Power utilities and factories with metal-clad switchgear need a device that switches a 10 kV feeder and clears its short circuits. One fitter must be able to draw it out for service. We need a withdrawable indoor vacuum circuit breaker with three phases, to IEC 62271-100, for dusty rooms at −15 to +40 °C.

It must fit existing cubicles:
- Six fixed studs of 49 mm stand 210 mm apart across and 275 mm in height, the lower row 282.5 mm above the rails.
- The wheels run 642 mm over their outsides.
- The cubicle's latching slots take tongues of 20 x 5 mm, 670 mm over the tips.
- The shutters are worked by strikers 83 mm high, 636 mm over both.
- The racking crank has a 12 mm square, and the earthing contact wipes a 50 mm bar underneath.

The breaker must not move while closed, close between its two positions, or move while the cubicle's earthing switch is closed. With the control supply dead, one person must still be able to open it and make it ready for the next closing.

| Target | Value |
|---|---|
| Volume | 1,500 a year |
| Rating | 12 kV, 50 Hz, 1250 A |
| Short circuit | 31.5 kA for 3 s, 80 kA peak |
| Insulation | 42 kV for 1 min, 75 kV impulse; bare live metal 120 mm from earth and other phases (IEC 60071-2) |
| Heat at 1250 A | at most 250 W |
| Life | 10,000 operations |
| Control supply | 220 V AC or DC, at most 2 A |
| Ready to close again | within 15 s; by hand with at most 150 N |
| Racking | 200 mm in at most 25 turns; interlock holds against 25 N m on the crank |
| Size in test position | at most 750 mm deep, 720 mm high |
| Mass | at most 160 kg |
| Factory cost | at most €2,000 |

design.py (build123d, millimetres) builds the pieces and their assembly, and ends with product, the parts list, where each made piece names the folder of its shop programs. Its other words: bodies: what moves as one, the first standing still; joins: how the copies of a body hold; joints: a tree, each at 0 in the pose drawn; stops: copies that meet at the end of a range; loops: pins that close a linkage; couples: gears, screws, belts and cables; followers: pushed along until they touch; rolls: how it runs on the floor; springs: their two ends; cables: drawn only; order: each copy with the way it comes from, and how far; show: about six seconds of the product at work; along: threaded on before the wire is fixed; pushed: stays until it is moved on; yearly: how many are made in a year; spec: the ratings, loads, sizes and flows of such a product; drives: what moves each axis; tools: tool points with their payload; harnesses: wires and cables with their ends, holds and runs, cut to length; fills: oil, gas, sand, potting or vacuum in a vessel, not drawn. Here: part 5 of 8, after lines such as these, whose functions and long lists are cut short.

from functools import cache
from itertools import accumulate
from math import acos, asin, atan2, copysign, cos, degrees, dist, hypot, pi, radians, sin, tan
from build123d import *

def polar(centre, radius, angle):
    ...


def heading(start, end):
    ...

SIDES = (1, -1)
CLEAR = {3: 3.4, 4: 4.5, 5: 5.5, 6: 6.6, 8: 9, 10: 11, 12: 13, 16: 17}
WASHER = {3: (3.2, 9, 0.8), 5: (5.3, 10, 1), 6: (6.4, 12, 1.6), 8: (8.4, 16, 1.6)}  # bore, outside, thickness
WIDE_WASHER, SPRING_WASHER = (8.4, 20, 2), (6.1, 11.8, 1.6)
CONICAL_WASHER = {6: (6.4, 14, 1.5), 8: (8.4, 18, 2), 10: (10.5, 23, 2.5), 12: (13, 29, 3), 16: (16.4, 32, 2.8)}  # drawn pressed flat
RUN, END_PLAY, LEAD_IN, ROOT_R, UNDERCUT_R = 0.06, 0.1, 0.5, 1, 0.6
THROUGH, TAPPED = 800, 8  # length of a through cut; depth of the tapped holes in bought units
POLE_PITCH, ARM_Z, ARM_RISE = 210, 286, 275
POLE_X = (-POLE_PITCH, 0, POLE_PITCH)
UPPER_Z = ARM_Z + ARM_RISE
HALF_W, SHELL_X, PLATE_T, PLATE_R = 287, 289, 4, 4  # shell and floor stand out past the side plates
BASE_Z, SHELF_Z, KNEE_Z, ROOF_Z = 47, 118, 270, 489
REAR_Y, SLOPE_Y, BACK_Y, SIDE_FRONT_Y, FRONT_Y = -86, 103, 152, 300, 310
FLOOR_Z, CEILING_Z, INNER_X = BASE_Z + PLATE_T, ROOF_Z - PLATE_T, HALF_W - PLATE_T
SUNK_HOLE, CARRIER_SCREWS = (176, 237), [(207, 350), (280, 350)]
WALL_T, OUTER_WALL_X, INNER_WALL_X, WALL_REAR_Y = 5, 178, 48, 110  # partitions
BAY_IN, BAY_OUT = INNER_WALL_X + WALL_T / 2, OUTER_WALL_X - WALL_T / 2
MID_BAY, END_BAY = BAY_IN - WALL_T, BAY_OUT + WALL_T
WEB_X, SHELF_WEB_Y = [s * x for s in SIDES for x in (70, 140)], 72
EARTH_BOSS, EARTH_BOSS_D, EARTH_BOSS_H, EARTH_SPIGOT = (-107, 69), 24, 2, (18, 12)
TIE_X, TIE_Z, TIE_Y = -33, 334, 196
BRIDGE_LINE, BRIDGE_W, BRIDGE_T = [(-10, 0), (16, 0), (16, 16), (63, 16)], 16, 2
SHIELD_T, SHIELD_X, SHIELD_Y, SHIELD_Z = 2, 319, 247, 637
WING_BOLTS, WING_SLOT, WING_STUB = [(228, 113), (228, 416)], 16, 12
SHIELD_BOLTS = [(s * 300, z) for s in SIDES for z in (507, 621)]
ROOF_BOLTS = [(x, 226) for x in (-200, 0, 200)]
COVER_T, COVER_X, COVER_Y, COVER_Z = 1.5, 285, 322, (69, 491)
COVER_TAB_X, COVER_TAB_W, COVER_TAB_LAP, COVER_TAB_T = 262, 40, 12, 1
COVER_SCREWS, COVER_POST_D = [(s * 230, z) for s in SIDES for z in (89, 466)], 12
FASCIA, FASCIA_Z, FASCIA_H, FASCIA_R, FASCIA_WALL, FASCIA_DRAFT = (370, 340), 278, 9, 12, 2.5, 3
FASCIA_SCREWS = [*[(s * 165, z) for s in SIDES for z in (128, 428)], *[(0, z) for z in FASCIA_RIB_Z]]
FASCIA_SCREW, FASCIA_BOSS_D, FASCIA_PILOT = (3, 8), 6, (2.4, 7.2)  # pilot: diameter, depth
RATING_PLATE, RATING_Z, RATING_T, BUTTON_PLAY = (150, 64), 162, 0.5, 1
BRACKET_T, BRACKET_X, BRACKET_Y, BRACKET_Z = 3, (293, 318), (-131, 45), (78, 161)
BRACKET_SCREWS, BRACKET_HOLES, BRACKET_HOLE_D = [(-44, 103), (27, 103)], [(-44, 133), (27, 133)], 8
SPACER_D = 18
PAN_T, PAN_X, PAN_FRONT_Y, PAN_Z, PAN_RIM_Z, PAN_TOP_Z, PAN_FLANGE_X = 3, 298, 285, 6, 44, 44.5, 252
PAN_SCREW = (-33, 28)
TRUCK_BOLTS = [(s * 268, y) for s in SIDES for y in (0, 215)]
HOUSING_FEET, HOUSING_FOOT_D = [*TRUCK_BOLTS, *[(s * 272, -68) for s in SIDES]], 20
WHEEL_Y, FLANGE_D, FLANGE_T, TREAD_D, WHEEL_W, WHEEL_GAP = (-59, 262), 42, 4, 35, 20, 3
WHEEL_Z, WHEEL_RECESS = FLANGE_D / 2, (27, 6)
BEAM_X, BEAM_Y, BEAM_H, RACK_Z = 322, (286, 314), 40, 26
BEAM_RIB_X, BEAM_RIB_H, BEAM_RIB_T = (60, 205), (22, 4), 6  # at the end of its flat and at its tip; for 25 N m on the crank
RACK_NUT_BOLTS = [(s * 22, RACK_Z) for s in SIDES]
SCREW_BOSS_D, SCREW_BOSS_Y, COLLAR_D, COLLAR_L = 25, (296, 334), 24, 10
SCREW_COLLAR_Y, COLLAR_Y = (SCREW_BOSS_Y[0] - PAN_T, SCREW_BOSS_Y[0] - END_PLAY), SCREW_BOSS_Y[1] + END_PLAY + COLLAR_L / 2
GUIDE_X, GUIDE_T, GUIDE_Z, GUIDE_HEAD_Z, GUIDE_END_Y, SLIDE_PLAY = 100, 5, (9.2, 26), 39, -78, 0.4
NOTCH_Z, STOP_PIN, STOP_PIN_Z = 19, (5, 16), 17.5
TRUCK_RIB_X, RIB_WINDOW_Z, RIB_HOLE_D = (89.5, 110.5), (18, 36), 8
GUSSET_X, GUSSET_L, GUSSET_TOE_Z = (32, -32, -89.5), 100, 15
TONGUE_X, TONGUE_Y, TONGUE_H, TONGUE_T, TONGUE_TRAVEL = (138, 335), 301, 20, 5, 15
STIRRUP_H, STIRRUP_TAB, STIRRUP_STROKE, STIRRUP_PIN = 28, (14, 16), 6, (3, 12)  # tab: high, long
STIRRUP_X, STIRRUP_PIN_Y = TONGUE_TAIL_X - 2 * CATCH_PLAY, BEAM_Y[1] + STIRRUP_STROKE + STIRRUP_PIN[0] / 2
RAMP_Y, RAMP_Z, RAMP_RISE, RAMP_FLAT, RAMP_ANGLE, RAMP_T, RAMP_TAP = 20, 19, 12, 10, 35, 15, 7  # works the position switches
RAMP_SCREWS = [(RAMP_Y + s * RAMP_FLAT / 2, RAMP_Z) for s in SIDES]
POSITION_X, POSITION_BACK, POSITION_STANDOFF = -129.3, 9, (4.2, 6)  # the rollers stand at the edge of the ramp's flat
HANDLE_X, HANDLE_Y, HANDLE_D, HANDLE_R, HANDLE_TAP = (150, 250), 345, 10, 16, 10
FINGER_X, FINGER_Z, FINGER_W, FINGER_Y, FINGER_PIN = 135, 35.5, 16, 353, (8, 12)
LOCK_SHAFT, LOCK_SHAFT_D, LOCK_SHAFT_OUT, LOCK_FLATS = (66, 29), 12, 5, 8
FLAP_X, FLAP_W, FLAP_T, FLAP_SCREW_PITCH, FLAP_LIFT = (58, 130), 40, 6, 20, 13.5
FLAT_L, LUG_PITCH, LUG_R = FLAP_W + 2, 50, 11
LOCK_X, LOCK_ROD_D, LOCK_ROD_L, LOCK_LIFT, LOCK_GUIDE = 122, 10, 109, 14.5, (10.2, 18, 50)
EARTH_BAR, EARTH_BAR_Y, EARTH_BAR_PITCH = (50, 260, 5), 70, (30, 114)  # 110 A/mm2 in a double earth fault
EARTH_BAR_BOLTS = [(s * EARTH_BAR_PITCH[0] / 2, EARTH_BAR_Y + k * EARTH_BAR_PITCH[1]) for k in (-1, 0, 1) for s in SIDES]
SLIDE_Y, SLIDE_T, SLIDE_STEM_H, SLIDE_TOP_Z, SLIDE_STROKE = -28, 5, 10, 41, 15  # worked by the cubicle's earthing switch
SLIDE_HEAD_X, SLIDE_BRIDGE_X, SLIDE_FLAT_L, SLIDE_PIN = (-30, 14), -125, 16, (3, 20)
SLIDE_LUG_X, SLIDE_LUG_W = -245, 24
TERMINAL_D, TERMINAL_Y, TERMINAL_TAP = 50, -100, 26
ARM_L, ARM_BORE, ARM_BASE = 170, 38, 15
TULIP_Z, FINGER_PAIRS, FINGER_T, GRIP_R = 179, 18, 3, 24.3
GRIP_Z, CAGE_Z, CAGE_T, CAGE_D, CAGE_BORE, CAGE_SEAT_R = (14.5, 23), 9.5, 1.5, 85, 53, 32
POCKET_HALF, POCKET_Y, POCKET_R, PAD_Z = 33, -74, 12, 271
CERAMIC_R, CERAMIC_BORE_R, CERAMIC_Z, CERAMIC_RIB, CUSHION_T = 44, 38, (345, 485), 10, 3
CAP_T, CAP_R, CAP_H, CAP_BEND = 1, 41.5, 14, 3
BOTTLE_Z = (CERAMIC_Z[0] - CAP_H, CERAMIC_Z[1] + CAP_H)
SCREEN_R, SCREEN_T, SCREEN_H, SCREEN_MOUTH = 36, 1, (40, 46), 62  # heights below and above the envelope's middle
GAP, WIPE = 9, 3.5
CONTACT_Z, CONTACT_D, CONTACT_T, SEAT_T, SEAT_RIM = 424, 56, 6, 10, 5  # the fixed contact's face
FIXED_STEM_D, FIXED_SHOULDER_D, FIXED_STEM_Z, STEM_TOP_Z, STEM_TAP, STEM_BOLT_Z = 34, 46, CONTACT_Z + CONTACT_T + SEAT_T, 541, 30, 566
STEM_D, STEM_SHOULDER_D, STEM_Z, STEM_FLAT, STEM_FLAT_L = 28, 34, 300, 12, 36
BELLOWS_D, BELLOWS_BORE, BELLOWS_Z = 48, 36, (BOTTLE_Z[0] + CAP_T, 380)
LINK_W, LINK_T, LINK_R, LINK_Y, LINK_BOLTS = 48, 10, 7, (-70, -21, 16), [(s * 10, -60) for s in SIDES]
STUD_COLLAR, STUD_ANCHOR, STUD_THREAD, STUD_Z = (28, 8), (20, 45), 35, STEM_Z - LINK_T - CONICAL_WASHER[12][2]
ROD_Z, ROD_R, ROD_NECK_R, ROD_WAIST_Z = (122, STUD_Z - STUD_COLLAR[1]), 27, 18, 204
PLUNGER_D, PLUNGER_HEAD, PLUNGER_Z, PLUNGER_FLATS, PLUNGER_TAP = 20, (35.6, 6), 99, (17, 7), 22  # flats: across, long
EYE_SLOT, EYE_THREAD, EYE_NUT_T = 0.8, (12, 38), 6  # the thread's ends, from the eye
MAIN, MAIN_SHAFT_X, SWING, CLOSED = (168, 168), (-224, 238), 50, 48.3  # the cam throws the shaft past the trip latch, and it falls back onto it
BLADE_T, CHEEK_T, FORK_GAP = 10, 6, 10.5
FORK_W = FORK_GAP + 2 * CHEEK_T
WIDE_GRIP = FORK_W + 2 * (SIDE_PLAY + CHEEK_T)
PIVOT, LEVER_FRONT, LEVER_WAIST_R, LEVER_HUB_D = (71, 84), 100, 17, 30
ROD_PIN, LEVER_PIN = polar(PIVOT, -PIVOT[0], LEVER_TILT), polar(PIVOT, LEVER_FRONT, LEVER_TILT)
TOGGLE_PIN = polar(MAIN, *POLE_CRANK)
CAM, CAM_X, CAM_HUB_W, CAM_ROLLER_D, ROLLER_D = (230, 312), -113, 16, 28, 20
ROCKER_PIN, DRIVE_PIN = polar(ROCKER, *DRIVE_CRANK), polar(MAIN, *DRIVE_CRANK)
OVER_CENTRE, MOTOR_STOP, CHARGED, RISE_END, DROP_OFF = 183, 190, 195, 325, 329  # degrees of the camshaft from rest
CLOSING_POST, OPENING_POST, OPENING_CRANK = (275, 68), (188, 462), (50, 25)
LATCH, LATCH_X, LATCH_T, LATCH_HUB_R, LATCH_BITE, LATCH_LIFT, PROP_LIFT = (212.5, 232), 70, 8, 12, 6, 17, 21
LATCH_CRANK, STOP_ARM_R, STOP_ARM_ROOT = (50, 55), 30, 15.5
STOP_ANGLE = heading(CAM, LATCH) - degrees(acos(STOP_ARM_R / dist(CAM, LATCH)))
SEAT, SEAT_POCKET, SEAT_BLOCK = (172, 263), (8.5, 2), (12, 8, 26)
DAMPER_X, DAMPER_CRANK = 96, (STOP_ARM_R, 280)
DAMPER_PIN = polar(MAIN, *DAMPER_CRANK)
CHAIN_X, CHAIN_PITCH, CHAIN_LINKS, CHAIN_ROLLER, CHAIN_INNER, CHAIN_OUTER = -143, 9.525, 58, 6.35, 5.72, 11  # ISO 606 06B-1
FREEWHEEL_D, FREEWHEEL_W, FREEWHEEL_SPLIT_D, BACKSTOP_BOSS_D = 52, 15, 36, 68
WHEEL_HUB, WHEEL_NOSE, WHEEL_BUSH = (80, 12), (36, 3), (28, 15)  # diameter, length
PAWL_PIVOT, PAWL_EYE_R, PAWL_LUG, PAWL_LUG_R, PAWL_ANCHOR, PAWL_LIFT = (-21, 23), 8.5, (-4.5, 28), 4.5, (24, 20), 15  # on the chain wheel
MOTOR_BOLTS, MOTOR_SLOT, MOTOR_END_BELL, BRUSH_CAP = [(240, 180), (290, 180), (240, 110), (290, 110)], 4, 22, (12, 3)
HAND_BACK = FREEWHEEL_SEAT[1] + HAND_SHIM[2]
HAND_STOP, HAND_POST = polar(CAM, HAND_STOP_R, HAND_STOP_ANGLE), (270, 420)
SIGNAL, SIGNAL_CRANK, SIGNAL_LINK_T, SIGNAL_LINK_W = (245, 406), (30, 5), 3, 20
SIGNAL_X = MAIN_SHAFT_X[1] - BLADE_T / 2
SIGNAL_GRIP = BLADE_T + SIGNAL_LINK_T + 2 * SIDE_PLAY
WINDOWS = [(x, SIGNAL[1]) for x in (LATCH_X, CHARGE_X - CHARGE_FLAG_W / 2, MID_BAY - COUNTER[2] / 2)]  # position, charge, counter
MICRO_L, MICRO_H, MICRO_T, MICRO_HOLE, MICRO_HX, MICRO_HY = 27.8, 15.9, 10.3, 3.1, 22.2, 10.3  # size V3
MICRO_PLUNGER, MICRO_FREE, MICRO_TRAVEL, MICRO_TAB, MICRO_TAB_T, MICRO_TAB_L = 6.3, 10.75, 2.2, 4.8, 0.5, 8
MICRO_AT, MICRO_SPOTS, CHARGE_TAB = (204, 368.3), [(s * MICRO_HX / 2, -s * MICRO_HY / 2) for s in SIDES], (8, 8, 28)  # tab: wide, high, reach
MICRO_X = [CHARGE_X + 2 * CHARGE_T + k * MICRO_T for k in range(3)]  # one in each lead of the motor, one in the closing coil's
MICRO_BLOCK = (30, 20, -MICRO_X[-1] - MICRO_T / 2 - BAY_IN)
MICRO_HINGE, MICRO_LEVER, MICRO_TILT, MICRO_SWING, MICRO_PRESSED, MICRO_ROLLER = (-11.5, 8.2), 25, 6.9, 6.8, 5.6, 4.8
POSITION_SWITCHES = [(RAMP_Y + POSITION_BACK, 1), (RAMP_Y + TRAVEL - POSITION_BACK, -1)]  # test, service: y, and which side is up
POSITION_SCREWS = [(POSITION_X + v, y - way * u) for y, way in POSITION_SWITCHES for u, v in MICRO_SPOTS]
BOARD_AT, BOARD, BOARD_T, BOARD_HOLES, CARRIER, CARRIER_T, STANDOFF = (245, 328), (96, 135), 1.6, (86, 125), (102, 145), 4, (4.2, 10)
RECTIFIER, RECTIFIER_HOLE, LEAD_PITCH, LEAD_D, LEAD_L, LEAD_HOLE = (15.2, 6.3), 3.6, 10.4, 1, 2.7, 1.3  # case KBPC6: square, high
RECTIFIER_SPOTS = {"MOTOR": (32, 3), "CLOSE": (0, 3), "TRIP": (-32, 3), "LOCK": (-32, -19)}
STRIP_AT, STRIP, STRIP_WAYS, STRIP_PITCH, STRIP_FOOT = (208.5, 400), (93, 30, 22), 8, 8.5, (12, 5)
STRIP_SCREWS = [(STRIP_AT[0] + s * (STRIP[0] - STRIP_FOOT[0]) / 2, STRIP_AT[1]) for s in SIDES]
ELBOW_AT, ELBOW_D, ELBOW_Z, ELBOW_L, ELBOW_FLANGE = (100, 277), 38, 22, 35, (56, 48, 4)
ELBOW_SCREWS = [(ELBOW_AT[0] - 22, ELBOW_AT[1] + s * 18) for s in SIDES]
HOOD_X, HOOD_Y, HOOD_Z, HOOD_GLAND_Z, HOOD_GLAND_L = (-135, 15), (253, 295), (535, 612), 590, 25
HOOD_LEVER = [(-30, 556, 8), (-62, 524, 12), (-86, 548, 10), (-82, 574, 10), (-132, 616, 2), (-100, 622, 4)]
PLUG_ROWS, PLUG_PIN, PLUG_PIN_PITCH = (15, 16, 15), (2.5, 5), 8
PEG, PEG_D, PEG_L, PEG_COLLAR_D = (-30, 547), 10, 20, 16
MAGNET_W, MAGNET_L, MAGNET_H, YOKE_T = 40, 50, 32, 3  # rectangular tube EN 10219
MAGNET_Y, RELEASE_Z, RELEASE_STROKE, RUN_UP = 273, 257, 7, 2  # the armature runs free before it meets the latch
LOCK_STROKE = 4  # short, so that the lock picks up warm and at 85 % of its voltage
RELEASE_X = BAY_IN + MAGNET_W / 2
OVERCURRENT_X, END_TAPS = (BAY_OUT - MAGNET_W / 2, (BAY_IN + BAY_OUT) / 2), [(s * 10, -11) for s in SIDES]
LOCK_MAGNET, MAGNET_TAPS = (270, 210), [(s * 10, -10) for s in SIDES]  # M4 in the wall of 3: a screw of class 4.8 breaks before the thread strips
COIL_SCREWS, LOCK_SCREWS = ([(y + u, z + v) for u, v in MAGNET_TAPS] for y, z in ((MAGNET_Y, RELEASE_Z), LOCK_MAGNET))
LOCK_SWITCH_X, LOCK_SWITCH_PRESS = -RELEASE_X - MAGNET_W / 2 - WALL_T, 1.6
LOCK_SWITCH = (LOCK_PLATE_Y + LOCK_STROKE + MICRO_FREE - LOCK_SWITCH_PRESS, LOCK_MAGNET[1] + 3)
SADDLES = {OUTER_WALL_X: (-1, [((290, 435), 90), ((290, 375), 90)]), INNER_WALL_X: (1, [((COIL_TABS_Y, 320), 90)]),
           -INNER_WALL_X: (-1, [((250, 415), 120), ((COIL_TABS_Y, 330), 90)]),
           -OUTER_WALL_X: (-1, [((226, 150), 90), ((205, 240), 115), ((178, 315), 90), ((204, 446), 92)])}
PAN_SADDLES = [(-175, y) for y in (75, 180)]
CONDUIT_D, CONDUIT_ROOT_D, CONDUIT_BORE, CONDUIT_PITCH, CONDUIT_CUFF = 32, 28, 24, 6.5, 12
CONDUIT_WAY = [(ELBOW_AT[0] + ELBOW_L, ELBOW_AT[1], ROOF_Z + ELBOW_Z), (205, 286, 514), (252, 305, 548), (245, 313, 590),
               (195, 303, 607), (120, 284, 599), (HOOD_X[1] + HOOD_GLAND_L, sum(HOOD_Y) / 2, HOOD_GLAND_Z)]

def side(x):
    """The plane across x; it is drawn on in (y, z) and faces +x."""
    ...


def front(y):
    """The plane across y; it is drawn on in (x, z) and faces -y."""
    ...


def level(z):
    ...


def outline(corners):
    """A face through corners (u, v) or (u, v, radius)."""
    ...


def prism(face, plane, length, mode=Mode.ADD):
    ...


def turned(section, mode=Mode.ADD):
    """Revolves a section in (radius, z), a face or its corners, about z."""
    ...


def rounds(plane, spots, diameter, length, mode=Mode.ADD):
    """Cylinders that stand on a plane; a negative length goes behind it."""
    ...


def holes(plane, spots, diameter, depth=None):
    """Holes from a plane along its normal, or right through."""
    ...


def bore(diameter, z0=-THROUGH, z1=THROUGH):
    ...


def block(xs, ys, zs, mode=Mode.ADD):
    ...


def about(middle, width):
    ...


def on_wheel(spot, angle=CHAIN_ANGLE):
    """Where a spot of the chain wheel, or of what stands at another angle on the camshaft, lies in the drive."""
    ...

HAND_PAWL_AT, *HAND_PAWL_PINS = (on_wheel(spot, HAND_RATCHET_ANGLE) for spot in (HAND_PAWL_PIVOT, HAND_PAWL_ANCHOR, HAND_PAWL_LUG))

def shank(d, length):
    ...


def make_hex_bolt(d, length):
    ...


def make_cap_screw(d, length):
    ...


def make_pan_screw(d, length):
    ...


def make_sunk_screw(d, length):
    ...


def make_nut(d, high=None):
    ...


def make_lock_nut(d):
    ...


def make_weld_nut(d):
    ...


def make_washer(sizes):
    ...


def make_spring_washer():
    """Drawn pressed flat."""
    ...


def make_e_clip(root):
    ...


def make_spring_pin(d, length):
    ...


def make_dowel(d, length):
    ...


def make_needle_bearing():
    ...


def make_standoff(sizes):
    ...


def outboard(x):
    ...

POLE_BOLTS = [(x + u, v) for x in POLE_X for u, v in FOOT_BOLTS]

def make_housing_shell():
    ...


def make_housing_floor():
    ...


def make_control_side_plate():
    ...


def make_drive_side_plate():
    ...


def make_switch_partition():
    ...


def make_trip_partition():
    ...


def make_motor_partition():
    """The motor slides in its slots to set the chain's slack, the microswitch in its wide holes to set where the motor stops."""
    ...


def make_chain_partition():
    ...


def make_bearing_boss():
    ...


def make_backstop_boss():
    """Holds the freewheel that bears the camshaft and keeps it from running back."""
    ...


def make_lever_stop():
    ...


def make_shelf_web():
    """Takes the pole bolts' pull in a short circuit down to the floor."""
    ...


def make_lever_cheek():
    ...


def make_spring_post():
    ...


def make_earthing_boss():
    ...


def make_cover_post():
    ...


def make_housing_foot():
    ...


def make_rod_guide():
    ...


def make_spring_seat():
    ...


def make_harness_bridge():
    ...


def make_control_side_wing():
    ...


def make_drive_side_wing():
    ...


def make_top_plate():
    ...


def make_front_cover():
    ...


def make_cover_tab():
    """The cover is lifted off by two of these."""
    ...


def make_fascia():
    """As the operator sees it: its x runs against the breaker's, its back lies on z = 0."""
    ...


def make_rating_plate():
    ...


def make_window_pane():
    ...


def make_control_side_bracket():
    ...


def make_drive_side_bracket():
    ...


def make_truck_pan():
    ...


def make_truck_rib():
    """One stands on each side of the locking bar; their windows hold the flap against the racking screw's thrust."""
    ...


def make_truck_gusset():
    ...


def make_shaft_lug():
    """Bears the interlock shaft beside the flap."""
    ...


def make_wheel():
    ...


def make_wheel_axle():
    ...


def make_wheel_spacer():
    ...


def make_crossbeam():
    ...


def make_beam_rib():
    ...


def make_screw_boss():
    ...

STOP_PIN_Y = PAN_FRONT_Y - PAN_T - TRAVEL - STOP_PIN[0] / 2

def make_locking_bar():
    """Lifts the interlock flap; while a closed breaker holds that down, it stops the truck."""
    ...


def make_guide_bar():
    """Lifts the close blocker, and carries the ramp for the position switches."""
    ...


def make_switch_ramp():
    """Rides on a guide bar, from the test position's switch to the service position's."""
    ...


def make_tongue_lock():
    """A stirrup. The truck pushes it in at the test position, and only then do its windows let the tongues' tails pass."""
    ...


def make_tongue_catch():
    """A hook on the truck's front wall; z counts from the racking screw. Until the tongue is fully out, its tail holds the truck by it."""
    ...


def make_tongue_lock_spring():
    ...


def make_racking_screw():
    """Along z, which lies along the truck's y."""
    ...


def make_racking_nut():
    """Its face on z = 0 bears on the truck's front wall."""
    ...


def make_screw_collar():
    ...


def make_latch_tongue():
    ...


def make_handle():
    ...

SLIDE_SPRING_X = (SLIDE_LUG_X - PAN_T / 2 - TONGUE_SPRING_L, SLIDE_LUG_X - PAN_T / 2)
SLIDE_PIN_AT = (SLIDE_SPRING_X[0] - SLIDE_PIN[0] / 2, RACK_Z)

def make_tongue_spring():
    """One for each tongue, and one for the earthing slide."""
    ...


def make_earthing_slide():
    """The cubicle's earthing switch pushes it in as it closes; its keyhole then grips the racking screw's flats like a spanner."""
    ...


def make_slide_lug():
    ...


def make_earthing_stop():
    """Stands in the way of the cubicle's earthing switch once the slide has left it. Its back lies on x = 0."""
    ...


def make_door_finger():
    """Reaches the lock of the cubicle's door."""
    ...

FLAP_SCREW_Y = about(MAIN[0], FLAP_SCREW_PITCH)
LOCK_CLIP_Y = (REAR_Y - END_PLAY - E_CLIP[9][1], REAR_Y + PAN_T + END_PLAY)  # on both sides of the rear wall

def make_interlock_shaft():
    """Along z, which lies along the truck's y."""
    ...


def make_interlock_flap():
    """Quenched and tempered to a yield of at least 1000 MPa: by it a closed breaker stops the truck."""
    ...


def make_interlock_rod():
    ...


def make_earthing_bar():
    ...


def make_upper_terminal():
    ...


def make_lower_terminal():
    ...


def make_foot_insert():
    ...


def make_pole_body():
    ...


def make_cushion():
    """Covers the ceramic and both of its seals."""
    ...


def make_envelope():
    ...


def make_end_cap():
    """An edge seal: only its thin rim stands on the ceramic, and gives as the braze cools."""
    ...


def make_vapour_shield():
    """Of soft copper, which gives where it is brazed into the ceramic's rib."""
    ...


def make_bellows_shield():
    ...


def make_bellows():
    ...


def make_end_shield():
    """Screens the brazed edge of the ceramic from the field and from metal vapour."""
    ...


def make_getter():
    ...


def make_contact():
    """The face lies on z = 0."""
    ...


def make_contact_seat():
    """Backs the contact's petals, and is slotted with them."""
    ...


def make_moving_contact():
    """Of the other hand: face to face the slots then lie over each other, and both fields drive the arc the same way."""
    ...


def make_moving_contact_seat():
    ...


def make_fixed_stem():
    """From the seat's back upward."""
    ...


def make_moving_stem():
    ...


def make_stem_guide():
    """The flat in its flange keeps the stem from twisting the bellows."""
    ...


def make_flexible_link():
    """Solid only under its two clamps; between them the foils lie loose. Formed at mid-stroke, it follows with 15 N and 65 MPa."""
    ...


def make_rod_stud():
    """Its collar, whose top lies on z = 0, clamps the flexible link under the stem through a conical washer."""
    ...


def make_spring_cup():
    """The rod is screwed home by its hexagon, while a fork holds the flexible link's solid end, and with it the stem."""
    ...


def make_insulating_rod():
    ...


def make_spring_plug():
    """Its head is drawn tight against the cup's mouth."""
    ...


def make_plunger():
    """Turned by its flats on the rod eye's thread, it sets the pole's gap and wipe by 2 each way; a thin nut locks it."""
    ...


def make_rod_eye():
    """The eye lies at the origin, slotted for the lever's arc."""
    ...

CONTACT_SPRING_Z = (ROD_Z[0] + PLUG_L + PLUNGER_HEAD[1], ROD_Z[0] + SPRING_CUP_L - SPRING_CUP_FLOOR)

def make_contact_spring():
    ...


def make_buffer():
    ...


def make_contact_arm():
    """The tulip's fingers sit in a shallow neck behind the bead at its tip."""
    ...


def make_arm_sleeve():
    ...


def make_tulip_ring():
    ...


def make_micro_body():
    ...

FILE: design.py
def make_micro_plunger():
    with BuildPart() as plunger:
        with Locations(Location((MICRO_PLUNGER, MICRO_FREE, MICRO_T / 2), (90, 0, 0))):
            Cylinder(1.6, 6, align=(Align.CENTER, Align.CENTER, Align.MIN))
        fillet(plunger.edges().group_by(Axis.Y)[-1], 1)
    return plunger.part


def make_roller_switch_body():
    with BuildPart() as body:
        add(make_micro_body())
        with Locations(*[(*MICRO_HINGE, z) for z in (1.2, MICRO_T - 1.2)]):
            Box(3, 2, 2.4)  # ears that hold the lever's pin
        with Locations((*MICRO_HINGE, MICRO_T / 2)):
            Cylinder(0.8, MICRO_T - 2, mode=Mode.SUBTRACT)
        with Locations(Location((MICRO_PLUNGER, MICRO_H / 2, MICRO_T / 2), (90, 0, 0))):
            Cylinder(2, 12, mode=Mode.SUBTRACT)
    return body.part


def make_roller_switch_lever():
    with BuildPart() as lever:
        with Locations(Location((*MICRO_HINGE, MICRO_T / 2), (0, 0, MICRO_TILT))):
            Cylinder(0.7, MICRO_T - 2.2)
            with Locations((MICRO_LEVER / 2, 0.65, 0)):
                Box(MICRO_LEVER, 0.5, 4.4)
            with Locations(*[(MICRO_LEVER, 0.9 + MICRO_ROLLER / 4, z) for z in about(0, 3.9)]):
                Box(3, MICRO_ROLLER / 2 + 1, 0.5)
            with Locations((MICRO_LEVER, 1.2 + MICRO_ROLLER / 2, 0)):
                Cylinder(MICRO_ROLLER / 2, 3.2)
                Cylinder(0.8, 5)
        with Locations(Location((MICRO_PLUNGER, MICRO_FREE + 0.1, MICRO_T / 2), (90, 0, 0))):
            Cylinder(1.5, 4, align=(Align.CENTER, Align.CENTER, Align.MIN))
    return lever.part

def make_switch_block():
    with BuildPart() as part:
        block(about(0, MICRO_BLOCK[0]), about(0, MICRO_BLOCK[1]), (0, MICRO_BLOCK[2]))
        holes(level(0), MICRO_SPOTS, CLEAR[3])
    return part.part


BOARD_SPOTS = [(a * BOARD_HOLES[0] / 2, b * BOARD_HOLES[1] / 2) for a in SIDES for b in SIDES]
LEAD_SPOTS = [(a * LEAD_PITCH / 2, b * LEAD_PITCH / 2) for a in SIDES for b in SIDES]


def make_board_carrier():
    with BuildPart() as part:
        with BuildSketch():
            RectangleRounded(*CARRIER, PLATE_R)
        extrude(amount=CARRIER_T)
        holes(level(0), BOARD_SPOTS, STANDOFF[0])
        holes(level(0), [(y - BOARD_AT[0], z - BOARD_AT[1]) for y, z in CARRIER_SCREWS], 4)
    return part.part


def make_control_board():
    with BuildPart() as part:
        block(about(0, BOARD[0]), about(0, BOARD[1]), (0, BOARD_T))
        holes(level(0), BOARD_SPOTS, 3.2)
        holes(level(0), [(u + a, v + b) for u, v in RECTIFIER_SPOTS.values() for a, b in LEAD_SPOTS], LEAD_HOLE)
    return part.part


def make_rectifier():
    wide, high = RECTIFIER
    with BuildPart() as part:
        block(about(0, wide), about(0, wide), (0, high))
        chamfer(part.edges().filter_by(Axis.Z).sort_by_distance((-wide, -wide, 0))[0], LEAD_D)  # marks plus
        bore(RECTIFIER_HOLE)
        rounds(level(0), LEAD_SPOTS, LEAD_D, -LEAD_L)
    return part.part


def make_terminal_strip():
    long, wide, high = STRIP
    with BuildPart() as part:
        block(about(0, long), about(0, wide), (0, STRIP_FOOT[1]))
        block(about(0, long - 2 * STRIP_FOOT[0]), about(0, wide), (0, high))
        with Locations((0, 0, high)):
            with GridLocations(STRIP_PITCH, wide, STRIP_WAYS, 2):
                Box(STRIP_PITCH - 2, wide * 0.8, high, mode=Mode.SUBTRACT)
        holes(level(0), [(y - STRIP_AT[0], 0) for y, _ in STRIP_SCREWS], CLEAR[4])
    return part.part


def make_conduit_elbow():
    long, wide, thick = ELBOW_FLANGE
    r = ELBOW_D / 2
    with BuildPart() as part:
        prism(outline([(-r, 0), (r, 0), (r, ELBOW_Z + r + 1), (-r, ELBOW_Z + r + 1, r)]), front(r + 1), ELBOW_D + 2)
        fillet([e for e in part.edges().filter_by(Plane.XZ) if e.center().Z > 0 and e.center().X < r - 1], TAPPED)
        block(about(0, long), about(0, wide), (0, thick))
        rounds(side(0), [(0, ELBOW_Z)], ELBOW_D, ELBOW_L)
        holes(side(0), [(0, ELBOW_Z)], CONDUIT_BORE, ELBOW_L)
        holes(side(ELBOW_L), [(0, ELBOW_Z)], CONDUIT_ROOT_D, -CONDUIT_CUFF)
        bore(CONDUIT_BORE + 1, 0, ELBOW_Z + CONDUIT_BORE / 2 + 1)
        holes(level(0), [(x - ELBOW_AT[0], y - ELBOW_AT[1]) for x, y in ELBOW_SCREWS], CLEAR[4])
    return part.part


def make_conduit():
    """Corrugated, with a plain cuff in each fitting."""
    run = [0, *accumulate(dist(a, b) for a, b in zip(CONDUIT_WAY, CONDUIT_WAY[1:]))]
    way = Edge.make_spline([Vector(p) for p in CONDUIT_WAY], [Vector(1, 0, 0), Vector(-1, 0, 0)], parameters=run, scale=False)
    steps = 4 * round(way.length / CONDUIT_PITCH) + 1
    stations = [(way @ (k / steps), way % (k / steps), CONDUIT_D if k % 4 > 1 else CONDUIT_ROOT_D) for k in range(steps + 1)]
    cuff = Vector(-CONDUIT_CUFF, 0, 0)
    stations = [(way @ 0 + cuff, way % 0, CONDUIT_ROOT_D), *stations, (way @ 1 + cuff, way % 1, CONDUIT_ROOT_D)]
    planes = [Plane(spot, x_dir=ahead.cross(Vector(0, 1, 0)), z_dir=ahead) for spot, ahead, _ in stations]
    bore_planes = [planes[0].offset(-1), *planes[1:-3:8], planes[-2], planes[-1].offset(1)]
    with BuildPart() as part:
        add(Solid.make_loft([Wire.make_circle(d / 2, plane) for plane, (_, _, d) in zip(planes, stations)], ruled=True), clean=False)
        add(Solid.make_loft([Wire.make_circle(CONDUIT_BORE / 2, plane) for plane in bore_planes], ruled=True), mode=Mode.SUBTRACT, clean=False)
    return part.part


def make_control_plug():
    """The hood with its gland and locking lever; it is parked on a peg, pins down."""
    middle_y = sum(HOOD_Y) / 2
    with BuildPart() as part:
        block(HOOD_X, HOOD_Y, HOOD_Z)
        fillet(part.edges().filter_by(Axis.Z) + part.edges().group_by(Axis.Z)[-1], WALL_T)
        block((HOOD_X[0] + PLATE_T, HOOD_X[1] - PLATE_T), (HOOD_Y[0] + PLATE_T, HOOD_Y[1] - PLATE_T), (HOOD_Z[0], HOOD_Z[0] + PLUG_PIN[1] + 1), Mode.SUBTRACT)
        with Locations((sum(HOOD_X) / 2, middle_y, HOOD_Z[0] + 1 + PLUG_PIN[1] / 2)):
            with Locations(*[((k - (count - 1) / 2) * PLUG_PIN_PITCH, (row - 1) * PLUG_PIN_PITCH) for row, count in enumerate(PLUG_ROWS) for k in range(count)]):
                Cylinder(PLUG_PIN[0] / 2, PLUG_PIN[1])
        rounds(side(HOOD_X[1]), [(middle_y, HOOD_GLAND_Z)], ELBOW_D - PLATE_T, HOOD_GLAND_L)
        holes(side(HOOD_X[1]), [(middle_y, HOOD_GLAND_Z)], CONDUIT_BORE, HOOD_GLAND_L)
        holes(side(HOOD_X[1] + HOOD_GLAND_L), [(middle_y, HOOD_GLAND_Z)], CONDUIT_ROOT_D, -CONDUIT_CUFF)
        prism(outline(HOOD_LEVER), front(HOOD_Y[1]), -PAN_T)
        holes(front(HOOD_Y[0]), [PEG], PEG_D, -PEG_L)
    return part.part


def make_plug_peg():
    collar = HOOD_Y[0] - SHIELD_Y
    with BuildPart() as part:
        turned([(0, 0), (PEG_COLLAR_D / 2, 0), (PEG_COLLAR_D / 2, collar), (PEG_D / 2, collar), (PEG_D / 2, collar + PEG_L - 1, 2), (0, collar + PEG_L - 1)])
        shank(6, 2 * TAPPED)
    return part.part


# ================================================================ assembly
def on_x(x, spot, angle=0, way=1):
    """The piece's z along the breaker's x (way = -1: against it), its x at an angle in the plane of the drive."""
    return Plane((x, *spot), x_dir=(0, *polar((0, 0), 1, angle)), z_dir=(way, 0, 0)).location


def on_y(y, spot, way=1):
    """The piece's z along the breaker's y; the spot is (x, z)."""
    return Plane((spot[0], y, spot[1]), x_dir=(1, 0, 0), z_dir=(0, way, 0)).location


def on_z(z, spot, way=1):
    return Plane((*spot, z), x_dir=(1, 0, 0), z_dir=(0, 0, way)).location


def spanning(x, ends):
    """An extension spring from end to end, with its hooks in the plane of the drive."""
    way = heading(*ends)
    return Plane((x, *ends[0]), x_dir=(0, *polar((0, 0), 1, way + 90)), z_dir=(0, *polar((0, 0), 1, way))).location


def cross_pins(centre, places):
    return [on_x(x, centre, angle) * Rot(90, 0, 0) for x, angle in places]


def in_poles(z):
    return [Pos(x, 0, z) for x in POLE_X]


ARM_SPOTS = [(x, z) for z in (ARM_Z, UPPER_Z) for x in POLE_X]
WHEELS = [(s, y) for s in SIDES for y in WHEEL_Y]
BEARINGS = [(OUTER_WALL_X, MAIN, 1), (INNER_WALL_X, MAIN, 1), (-INNER_WALL_X, MAIN, -1), (-OUTER_WALL_X, MAIN, -1),
            (-INNER_WALL_X, CAM, 1)]  # x, axis, open side
# Pins: x of the middle, axis, the way from the head to the clip, the side from which the clip goes on.
LINK_PINS = [*[(x, ROD_PIN, outboard(x), 180) for x in POLE_X], *[(x, LEVER_PIN, -outboard(x), 0) for x in POLE_X],
             *[(x, TOGGLE_PIN, -1 if x > 0 else 1, 0) for x in POLE_X], (LATCH_X, polar(MAIN, *LATCH_CRANK), -1, 0),
             (DAMPER_X, DAMPER_PIN, -1, 0), (-LATCH_X, polar(CAM, STOP_ARM_R, STOP_ANGLE + CHARGED), -1, 0)]
LONG_PINS = [*[(x, PIVOT, outboard(x), 180) for x in POLE_X], (CAM_X, ROCKER_PIN, 1, 0), (CAM_X, DRIVE_PIN, 1, 0)]
SHORT_PINS = [(SIGNAL_X + (SIGNAL_GRIP - BLADE_T) / 2, polar(centre, *SIGNAL_CRANK), -1, 0) for centre in (MAIN, SIGNAL)]
FLAP_Z = LOCK_SHAFT[1] - LOCK_FLATS / 2
POSITION_Z = PAN_Z + POSITION_STANDOFF[1]
# Two position switches lie on each other at each end: the lower ones signal, the upper ones feed the closing lock.
POSITION_PLACES = [Plane((POSITION_X, y, POSITION_Z + MICRO_T * (tier + (way < 0))), x_dir=(0, -way, 0), z_dir=(0, 0, way)).location
                   for tier in range(2) for y, way in POSITION_SWITCHES]
POSITION_LEVERS = {"test switch": MICRO_PRESSED, "service switch": 0, "upper test switch": MICRO_PRESSED, "upper service switch": 0}
MICRO_PLACES = [on_x(x + MICRO_T / 2, MICRO_AT, 0, -1) for x in MICRO_X]
SADDLE_PLACES = [*[on_x(x + way * WALL_T / 2, spot, angle - 90, way) for x, (way, places) in SADDLES.items() for spot, angle in places],
                 *[on_z(PAN_Z + PAN_T, spot) for spot in PAN_SADDLES], on_x(-RELEASE_X - MAGNET_W / 2, COIL_SCREWS[0], 0, -1)]
LOCK_SWITCH_PLACE = on_x(LOCK_SWITCH_X - MICRO_T, LOCK_SWITCH, 90)
ROLLERS = [on_x(x - BLADE_T / 2, spot) for x, spot, *_ in (LINK_PINS[-3], LINK_PINS[-1], (CAM_X, ROCKER_PIN), (DAMPER_X, DAMPER_PIN))]

# Magnets by the joint that each works: place, winding, push rod.
MAGNETS = {"trip release": (Pos(RELEASE_X, MAGNET_Y, RELEASE_Z), "Release winding-1", "Push rod-1"),
           "close release": (Pos(-RELEASE_X, MAGNET_Y, RELEASE_Z), "Release winding-2", "Push rod-2"),
           **{f"overcurrent {k}": (Pos(x, MAGNET_Y, RELEASE_Z), f"Overcurrent winding-{k}", f"Short push rod-{k}") for k, x in enumerate(OVERCURRENT_X, 1)},
           "closing lock": (Pos(-RELEASE_X, *LOCK_MAGNET) * Rot(0, 0, 180), "Lock winding-1", "Lock rod-1")}
YOKES = [place for place, *_ in MAGNETS.values()]
PUSHES = [place * Rot(90, 0, 0) for place in YOKES]
STROKES = [LOCK_STROKE if name == "closing lock" else RELEASE_STROKE for name in MAGNETS]
ARMATURES = [place * Pos(0, 0, RELEASE_STROKE - stroke) for place, stroke in zip(PUSHES, STROKES)]
RING_T = 1  # the earth wire's terminal

if __name__ == "__main__":
    arms = [on_y(TERMINAL_Y, spot, -1) for spot in ARM_SPOTS]
    tulips = [arm * Pos(0, 0, TULIP_Z) for arm in arms]
    axles = [on_x(s * (PAN_X + WHEEL_GAP), (y, WHEEL_Z), 0, s) for s, y in WHEELS]
    bosses = [on_x(x, axis, 0, way) for x, axis, way in BEARINGS]
    tongues = [Pos(0, TONGUE_Y, RACK_Z) * Rot(0, turn, 0) * Rot(-90, 0, 0) for turn in (0, 180)]
    seats = [on_y(SEAT[0], (s * LATCH_X, SEAT[1])) * Rot(0, 0, 90 - 90 * s) for s in SIDES]
    ties = [on_y(BACK_Y, (TIE_X, TIE_Z), -1) * Rot(0, 0, 90), on_z(ROOF_Z, (TIE_X, TIE_Y)) * Rot(0, 0, 90)]
    wing_bolts = [on_x(s * (HALF_W + SHIELD_T), spot, 0, s) for s in SIDES for spot in WING_BOLTS]
    shield_nuts = [on_y(SHIELD_Y - SHIELD_T, spot, -1) for spot in (*SHIELD_BOLTS, PEG)]
    backstop = on_x(-OUTER_WALL_X - FREEWHEEL_W / 2, CAM)
    hand_pawl_pin = on_x(HAND_BACK + SIGNAL_GRIP / 2, HAND_PAWL_AT, 180)
    pawl_pin = on_x(CHAIN_X + (FORK_W - WHEEL_HUB[1]) / 2, on_wheel(PAWL_PIVOT), 225)
    motor_bolts = [on_x(-MID_BAY, spot) for spot in MOTOR_BOLTS]
    carrier = on_x(INNER_X - CARRIER_T, BOARD_AT)
    board_x = INNER_X - STANDOFF[1] - BOARD_T
    over, up = Rot(180, 0, 0), lambda z: Pos(0, 0, z)
    piece = cache(lambda make: make())

    assembly = Compound(children=[
        # housing
        make_housing_shell(),  # Housing shell-1
        make_housing_floor(),  # Housing floor-1
        Pos(HALF_W, 0, 0) * make_control_side_plate(),  # Control side plate-1
        Pos(-HALF_W, 0, 0) * make_drive_side_plate(),  # Drive side plate-1
        Pos(OUTER_WALL_X, 0, 0) * make_switch_partition(),  # Switch partition-1
        Pos(INNER_WALL_X, 0, 0) * make_trip_partition(),  # Trip partition-1
        Pos(-INNER_WALL_X, 0, 0) * make_motor_partition(),  # Motor partition-1
        Pos(-OUTER_WALL_X, 0, 0) * make_chain_partition(),  # Chain partition-1
        *[place * piece(make_bearing_boss) for place in bosses],  # Bearing boss
        backstop * make_backstop_boss(),  # Backstop boss-1
        on_x(-END_BAY, HAND_STOP) * make_lever_stop(),  # Lever stop-1
        *[Pos(x, 0, 0) * piece(make_shelf_web) for x in WEB_X],  # Shelf web
        *[Pos(x + s * (WIDE_GRIP - CHEEK_T) / 2, 0, 0) * piece(make_lever_cheek) for x in POLE_X for s in SIDES],  # Lever cheek
        *[on_x(x, spot, 0, way) * piece(make_spring_post) for x, spot, way in ((-BAY_IN, CLOSING_POST, 1), (-BAY_OUT, CLOSING_POST, -1), (END_BAY, OPENING_POST, -1))],  # Spring post
        *[place * piece(make_spring_seat) for place in seats],  # Spring seat
        *[on_y(FRONT_Y, spot) * piece(make_cover_post) for spot in COVER_SCREWS],  # Cover post
        on_y(REAR_Y, EARTH_BOSS, -1) * make_earthing_boss(),  # Earthing boss-1
        Pos(LOCK_X, MAIN[0], FLOOR_Z) * make_rod_guide(),  # Rod guide-1
        *[on_z(FLOOR_Z, spot) * make_weld_nut(10) for spot in TRUCK_BOLTS],  # Weld nut
        *[on_x(s * INNER_X, spot, 0, -s) * make_weld_nut(8) for s in SIDES for spot in BRACKET_SCREWS],  # Bracket weld nut
        *[on_x(s * INNER_X, spot, 0, -s) * make_weld_nut(6) for s in SIDES for spot in WING_BOLTS],  # Side weld nut
        *[on_z(CEILING_Z, spot, -1) * make_weld_nut(5) for spot in ROOF_BOLTS],  # Roof weld nut
        *[on_z(PAN_TOP_Z, spot) * piece(make_housing_foot) for spot in HOUSING_FEET],  # Housing foot
        *[place * up(-PLATE_T) * over * piece(make_harness_bridge) for place in ties],  # Harness bridge
        *[place * make_washer(WIDE_WASHER) for place in ties],  # Wide washer
        *[place * up(WIDE_WASHER[2]) * make_washer(WASHER[8]) for place in ties],  # Washer M8
        *[place * up(WIDE_WASHER[2] + WASHER[8][2]) * make_pan_screw(8, 20) for place in ties],  # Bridge screw
        *[place * up(-PLATE_T - BRIDGE_T) * over * make_nut(8) for place in ties],  # Nut M8
        # shield, cover, shutter brackets
        make_control_side_wing(),  # Control side wing-1
        make_drive_side_wing(),  # Drive side wing-1
        make_top_plate(),  # Top plate-1
        *[place * make_washer(WASHER[6]) for place in wing_bolts + shield_nuts + motor_bolts],  # Washer M6
        *[place * up(WASHER[6][2]) * piece(make_spring_washer) for place in wing_bolts + shield_nuts + motor_bolts],  # Spring washer
        *[place * up(WASHER[6][2] + SPRING_WASHER[2]) * make_hex_bolt(6, 16) for place in wing_bolts],  # Wing bolt
        *[on_y(SHIELD_Y + SHIELD_T, spot) * make_hex_bolt(6, 16) for spot in SHIELD_BOLTS],  # Shield bolt
        *[place * up(WASHER[6][2] + SPRING_WASHER[2]) * make_nut(6) for place in shield_nuts],  # Nut M6
        *[on_z(ROOF_Z + SHIELD_T, spot) * make_washer(WASHER[5]) for spot in ROOF_BOLTS],  # Washer M5
        *[on_z(ROOF_Z + SHIELD_T + WASHER[5][2], spot) * make_hex_bolt(5, 12) for spot in ROOF_BOLTS],  # Roof bolt
        make_front_cover(),  # Front cover-1
        *[Pos(s * COVER_TAB_X, 0, 0) * piece(make_cover_tab) for s in SIDES],  # Cover tab
        *[on_y(COVER_Y - COVER_T, spot, -1) * piece(make_window_pane) for spot in WINDOWS],  # Window pane
        on_y(COVER_Y, (0, 0)) * Rot(0, 0, 180) * make_fascia(),  # Fascia-1
        on_y(COVER_Y + FASCIA_H - RATING_T, (0, RATING_Z)) * make_rating_plate(),  # Rating plate-1
        *[on_y(COVER_Y - COVER_T, spot, -1) * make_pan_screw(*FASCIA_SCREW) for spot in FASCIA_SCREWS],  # Fascia screw
        *[on_y(COVER_Y, spot) * make_pan_screw(6, 10) for spot in COVER_SCREWS],  # Cover screw
        make_control_side_bracket(),  # Control side bracket-1
        make_drive_side_bracket(),  # Drive side bracket-1
        *[on_x(s * HALF_W, spot, 0, s) * make_washer((WASHER[8][0], SPACER_D, BRACKET_X[0] - HALF_W)) for s in SIDES for spot in BRACKET_SCREWS],  # Bracket spacer
        *[on_x(s * (BRACKET_X[0] + BRACKET_T), spot, 0, s) * make_pan_screw(8, 20) for s in SIDES for spot in BRACKET_SCREWS],  # Bracket screw
        # truck
        make_truck_pan(),  # Truck pan-1
        *[Pos(x, 0, 0) * piece(make_truck_rib) for x in TRUCK_RIB_X],  # Truck rib
        *[Pos(x, 0, 0) * piece(make_truck_gusset) for x in GUSSET_X],  # Truck gusset
        *[Pos(0, y, 0) * piece(make_shaft_lug) for y in about(MAIN[0], LUG_PITCH)],  # Shaft lug
        Pos(SLIDE_LUG_X, 0, 0) * make_slide_lug(),  # Slide lug-1
        Pos(-PAN_X, 0, 0) * make_earthing_stop(),  # Earthing stop-1
        *[Pos(0, 0, RACK_Z) * Rot(0, turn, 0) * piece(make_tongue_catch) for turn in (0, 180)],  # Tongue catch
        *[on_z(PAN_TOP_Z - PAN_T, spot, -1) * make_washer(CONICAL_WASHER[10]) for spot in TRUCK_BOLTS],  # Truck washer
        *[on_z(PAN_TOP_Z - PAN_T - CONICAL_WASHER[10][2], spot, -1) * make_cap_screw(10, 20) for spot in TRUCK_BOLTS],  # Truck bolt
        *[place * piece(make_wheel_axle) for place in axles],  # Wheel axle
        *[place * over * piece(make_wheel_spacer) for place in axles],  # Wheel spacer
        *[place * up(END_PLAY) * piece(make_wheel) for place in axles],  # Wheel
        *[place * up(END_PLAY + 1) * piece(make_needle_bearing) for place in axles],  # Needle bearing
        *[place * up(-WHEEL_GAP - PAN_T) * over * make_lock_nut(8) for place in axles],  # Axle nut
        on_y(REAR_Y, PAN_SCREW, -1) * make_cap_screw(4, 10),  # Bonding screw-1
        on_y(REAR_Y + PAN_T, PAN_SCREW) * make_lock_nut(4),  # Lock nut M4-1
        Pos(0, 0, PAN_Z) * make_earthing_bar(),  # Earthing bar-1
        *[on_z(PAN_Z - EARTH_BAR[2], spot, -1) * make_sunk_screw(6, 16) for spot in EARTH_BAR_BOLTS],  # Earthing bar screw
        *[on_z(PAN_Z + PAN_T, spot) * make_washer(CONICAL_WASHER[6]) for spot in EARTH_BAR_BOLTS],  # Earthing bar washer
        *[on_z(PAN_Z + PAN_T + CONICAL_WASHER[6][2], spot) * make_nut(6) for spot in EARTH_BAR_BOLTS],  # Nut M6
        Pos(0, SLIDE_Y, 0) * make_earthing_slide(),  # Earthing slide-1
        on_y(SLIDE_Y, SLIDE_PIN_AT) * make_spring_pin(*SLIDE_PIN),  # Slide pin-1
        on_y(PAN_FRONT_Y - PAN_T, (0, RACK_Z)) * make_racking_nut(),  # Racking nut-1
        *[on_y(PAN_FRONT_Y, spot) * make_cap_screw(6, 12) for spot in RACK_NUT_BOLTS],  # Racking nut screw
        on_y(0, (0, RACK_Z)) * make_racking_screw(),  # Racking screw-1
        on_y(COLLAR_Y, (0, RACK_Z)) * make_screw_collar(),  # Screw collar-1
        Pos(0, COLLAR_Y, RACK_Z) * make_spring_pin(5, 24),  # Collar pin-1
        make_crossbeam(),  # Crossbeam-1
        on_y(SCREW_BOSS_Y[0], (0, RACK_Z)) * make_screw_boss(),  # Screw boss-1
        *[Pos(0, BEAM_Y[1], z) * piece(make_beam_rib) for z in about(RACK_Z, SCREW_BOSS_D + BEAM_RIB_T)],  # Beam rib
        Pos(GUIDE_X, 0, 0) * make_locking_bar(),  # Locking bar-1
        Pos(-GUIDE_X, 0, 0) * make_guide_bar(),  # Guide bar-1
        *[on_x(s * GUIDE_X - STOP_PIN[1] / 2, (STOP_PIN_Y, STOP_PIN_Z)) * make_dowel(*STOP_PIN) for s in SIDES],  # Travel stop pin
        Pos(FINGER_X, FINGER_Y, FINGER_Z) * make_door_finger(),  # Door finger-1
        Pos(FINGER_X, FINGER_Y, FINGER_Z) * make_dowel(*FINGER_PIN),  # Door finger pin-1
        *[place * piece(make_latch_tongue) for place in tongues],  # Latch tongue
        *[place * up(TONGUE_T / 2) * piece(make_handle) for place in tongues],  # Handle
        *[place * Pos(x, 0, -TONGUE_T / 2) * over * make_cap_screw(6, 12) for place in tongues for x in HANDLE_X],  # Handle screw
        *[on_x(s * (GUIDE_X + GUIDE_T / 2), (TONGUE_Y, RACK_Z), 0, s) * piece(make_tongue_spring) for s in SIDES],  # Tongue spring
        on_x(SLIDE_SPRING_X[0], (SLIDE_Y, RACK_Z)) * piece(make_tongue_spring),  # Tongue spring-3
        on_y(0, LOCK_SHAFT) * make_interlock_shaft(),  # Interlock shaft-1
        *[on_y(y, LOCK_SHAFT) * make_e_clip(9) for y in LOCK_CLIP_Y],  # Interlock clip
        Pos(LOCK_SHAFT[0], MAIN[0], FLAP_Z - FLAP_T) * make_interlock_flap(),  # Interlock flap-1
        *[Pos(LOCK_SHAFT[0], y, FLAP_Z + LOCK_FLATS) * make_pan_screw(5, 14) for y in FLAP_SCREW_Y],  # Flap screw
        Pos(LOCK_X, MAIN[0], FLAP_Z) * make_interlock_rod(),  # Interlock rod-1
        make_tongue_lock(),  # Tongue lock-1
        on_y(PAN_FRONT_Y + PAN_T, (0, RACK_Z)) * make_tongue_lock_spring(),  # Tongue lock spring-1
        *[on_x(s * (STIRRUP_X - PAN_T / 2), (STIRRUP_PIN_Y, RACK_Z)) * make_spring_pin(*STIRRUP_PIN) for s in SIDES],  # Tongue lock pin
        Pos(-GUIDE_X - GUIDE_T / 2, RAMP_Y, RAMP_Z) * make_switch_ramp(),  # Switch ramp-1
        *[on_x(GUIDE_T / 2 - GUIDE_X, spot) * make_pan_screw(4, 10) for spot in RAMP_SCREWS],  # Ramp screw
        *[on_z(PAN_Z, spot) * make_standoff(POSITION_STANDOFF) for spot in POSITION_SCREWS],  # Switch standoff
        *[place * piece(make_roller_switch_body) for place in POSITION_PLACES],  # Position switch
        *[place * Pos(*MICRO_HINGE) * Rot(0, 0, -swing) * Pos(*MICRO_HINGE).inverse() * piece(make_roller_switch_lever) for place, swing in zip(POSITION_PLACES, POSITION_LEVERS.values())],  # Position switch lever

        *[on_z(POSITION_Z + 2 * MICRO_T, spot) * make_pan_screw(3, 25) for spot in POSITION_SCREWS],  # Position switch screw
        # poles
        *[place * piece(make_pole_body) for place in in_poles(0)],  # Pole body
        *[on_z(SHELF_Z, spot) * piece(make_foot_insert) for spot in POLE_BOLTS],  # Foot insert
        *[on_z(SHELF_Z - PLATE_T, spot, -1) * make_washer(CONICAL_WASHER[10]) for spot in POLE_BOLTS],  # Pole washer
        *[on_z(SHELF_Z - PLATE_T - CONICAL_WASHER[10][2], spot, -1) * make_cap_screw(10, 20) for spot in POLE_BOLTS],  # Pole bolt
        *[place * piece(make_upper_terminal) for place in in_poles(UPPER_Z)],  # Upper terminal
        *[place * piece(make_lower_terminal) for place in in_poles(ARM_Z)],  # Lower terminal
        *[place * make_washer(CONICAL_WASHER[12]) for place in in_poles(STEM_BOLT_Z) + in_poles(STUD_Z)],  # Stem washer
        *[place * make_cap_screw(12, 50) for place in in_poles(STEM_BOLT_Z + CONICAL_WASHER[12][2])],  # Stem bolt
        *[place * piece(make_cushion) for place in in_poles(sum(CERAMIC_Z) / 2)],  # Cushion
        *[place * piece(make_envelope) for place in in_poles(sum(CERAMIC_Z) / 2)],  # Envelope
        *[place * piece(make_vapour_shield) for place in in_poles(sum(CERAMIC_Z) / 2)],  # Vapour shield
        *[place * piece(make_end_cap) for place in in_poles(CERAMIC_Z[1])],  # End cap
        *[place * over * piece(make_end_cap) for place in in_poles(CERAMIC_Z[0])],  # End cap
        *[place * piece(make_end_shield) for place in in_poles(BOTTLE_Z[1] - CAP_T)],  # End shield
        *[place * over * piece(make_end_shield) for place in in_poles(BOTTLE_Z[0] + CAP_T)],  # End shield
        *[place * over * piece(make_getter) for place in in_poles(BOTTLE_Z[1] - CAP_T - SCREEN_T)],  # Getter
        *[place * piece(make_fixed_stem) for place in in_poles(FIXED_STEM_Z)],  # Fixed stem
        *[place * piece(make_contact_seat) for place in in_poles(CONTACT_Z + CONTACT_T)],  # Contact seat
        *[place * over * piece(make_moving_contact_seat) for place in in_poles(CONTACT_Z - GAP - CONTACT_T)],  # Moving contact seat
        *[place * piece(make_contact) for place in in_poles(CONTACT_Z)],  # Contact
        *[place * over * piece(make_moving_contact) for place in in_poles(CONTACT_Z - GAP)],  # Moving contact
        *[place * piece(make_moving_stem) for place in in_poles(STEM_Z)],  # Moving stem
        *[place * piece(make_bellows_shield) for place in in_poles(BELLOWS_Z[1])],  # Bellows shield
        *[place * piece(make_bellows) for place in in_poles(BELLOWS_Z[0])],  # Bellows
        *[place * piece(make_stem_guide) for place in in_poles(BOTTLE_Z[0])],  # Stem guide
        *[place * piece(make_flexible_link) for place in in_poles(STEM_Z)],  # Flexible link
        *[on_z(PAD_Z - LINK_T, (x + u, v), -1) * make_washer(CONICAL_WASHER[8]) for x in POLE_X for u, v in LINK_BOLTS],  # Link washer
        *[on_z(PAD_Z - LINK_T - CONICAL_WASHER[8][2], (x + u, v), -1) * make_cap_screw(8, 25) for x in POLE_X for u, v in LINK_BOLTS],  # Link bolt
        *[place * piece(make_rod_stud) for place in in_poles(STUD_Z)],  # Rod stud
        *[place * piece(make_insulating_rod) for place in in_poles(ROD_Z[0])],  # Insulating rod
        *[place * piece(make_spring_cup) for place in in_poles(ROD_Z[0])],  # Spring cup
        *[place * piece(make_spring_plug) for place in in_poles(ROD_Z[0])],  # Spring plug
        *[place * piece(make_contact_spring) for place in in_poles(CONTACT_SPRING_Z[0])],  # Contact spring
        *[place * piece(make_plunger) for place in in_poles(PLUNGER_Z)],  # Plunger
        *[place * piece(make_rod_eye) for place in in_poles(ROD_PIN[1])],  # Rod eye
        *[place * over * make_nut(12, EYE_NUT_T) for place in in_poles(PLUNGER_Z)],  # Rod eye nut
        *[place * piece(make_buffer) for place in in_poles(FLOOR_Z)],  # Buffer
        # contact arms and tulips
        *[place * piece(make_contact_arm) for place in arms],  # Contact arm
        *[place * Rot(0, 0, 90) * piece(make_arm_sleeve) for place in arms],  # Arm sleeve
        *[place * up(ARM_BASE) * make_washer(CONICAL_WASHER[16]) for place in arms],  # Arm washer
        *[place * up(ARM_BASE + CONICAL_WASHER[16][2]) * make_cap_screw(16, 40) for place in arms],  # Arm bolt
        *[place * up(s * CAGE_Z) * piece(make_tulip_ring) for s in SIDES for place in tulips],  # Tulip ring
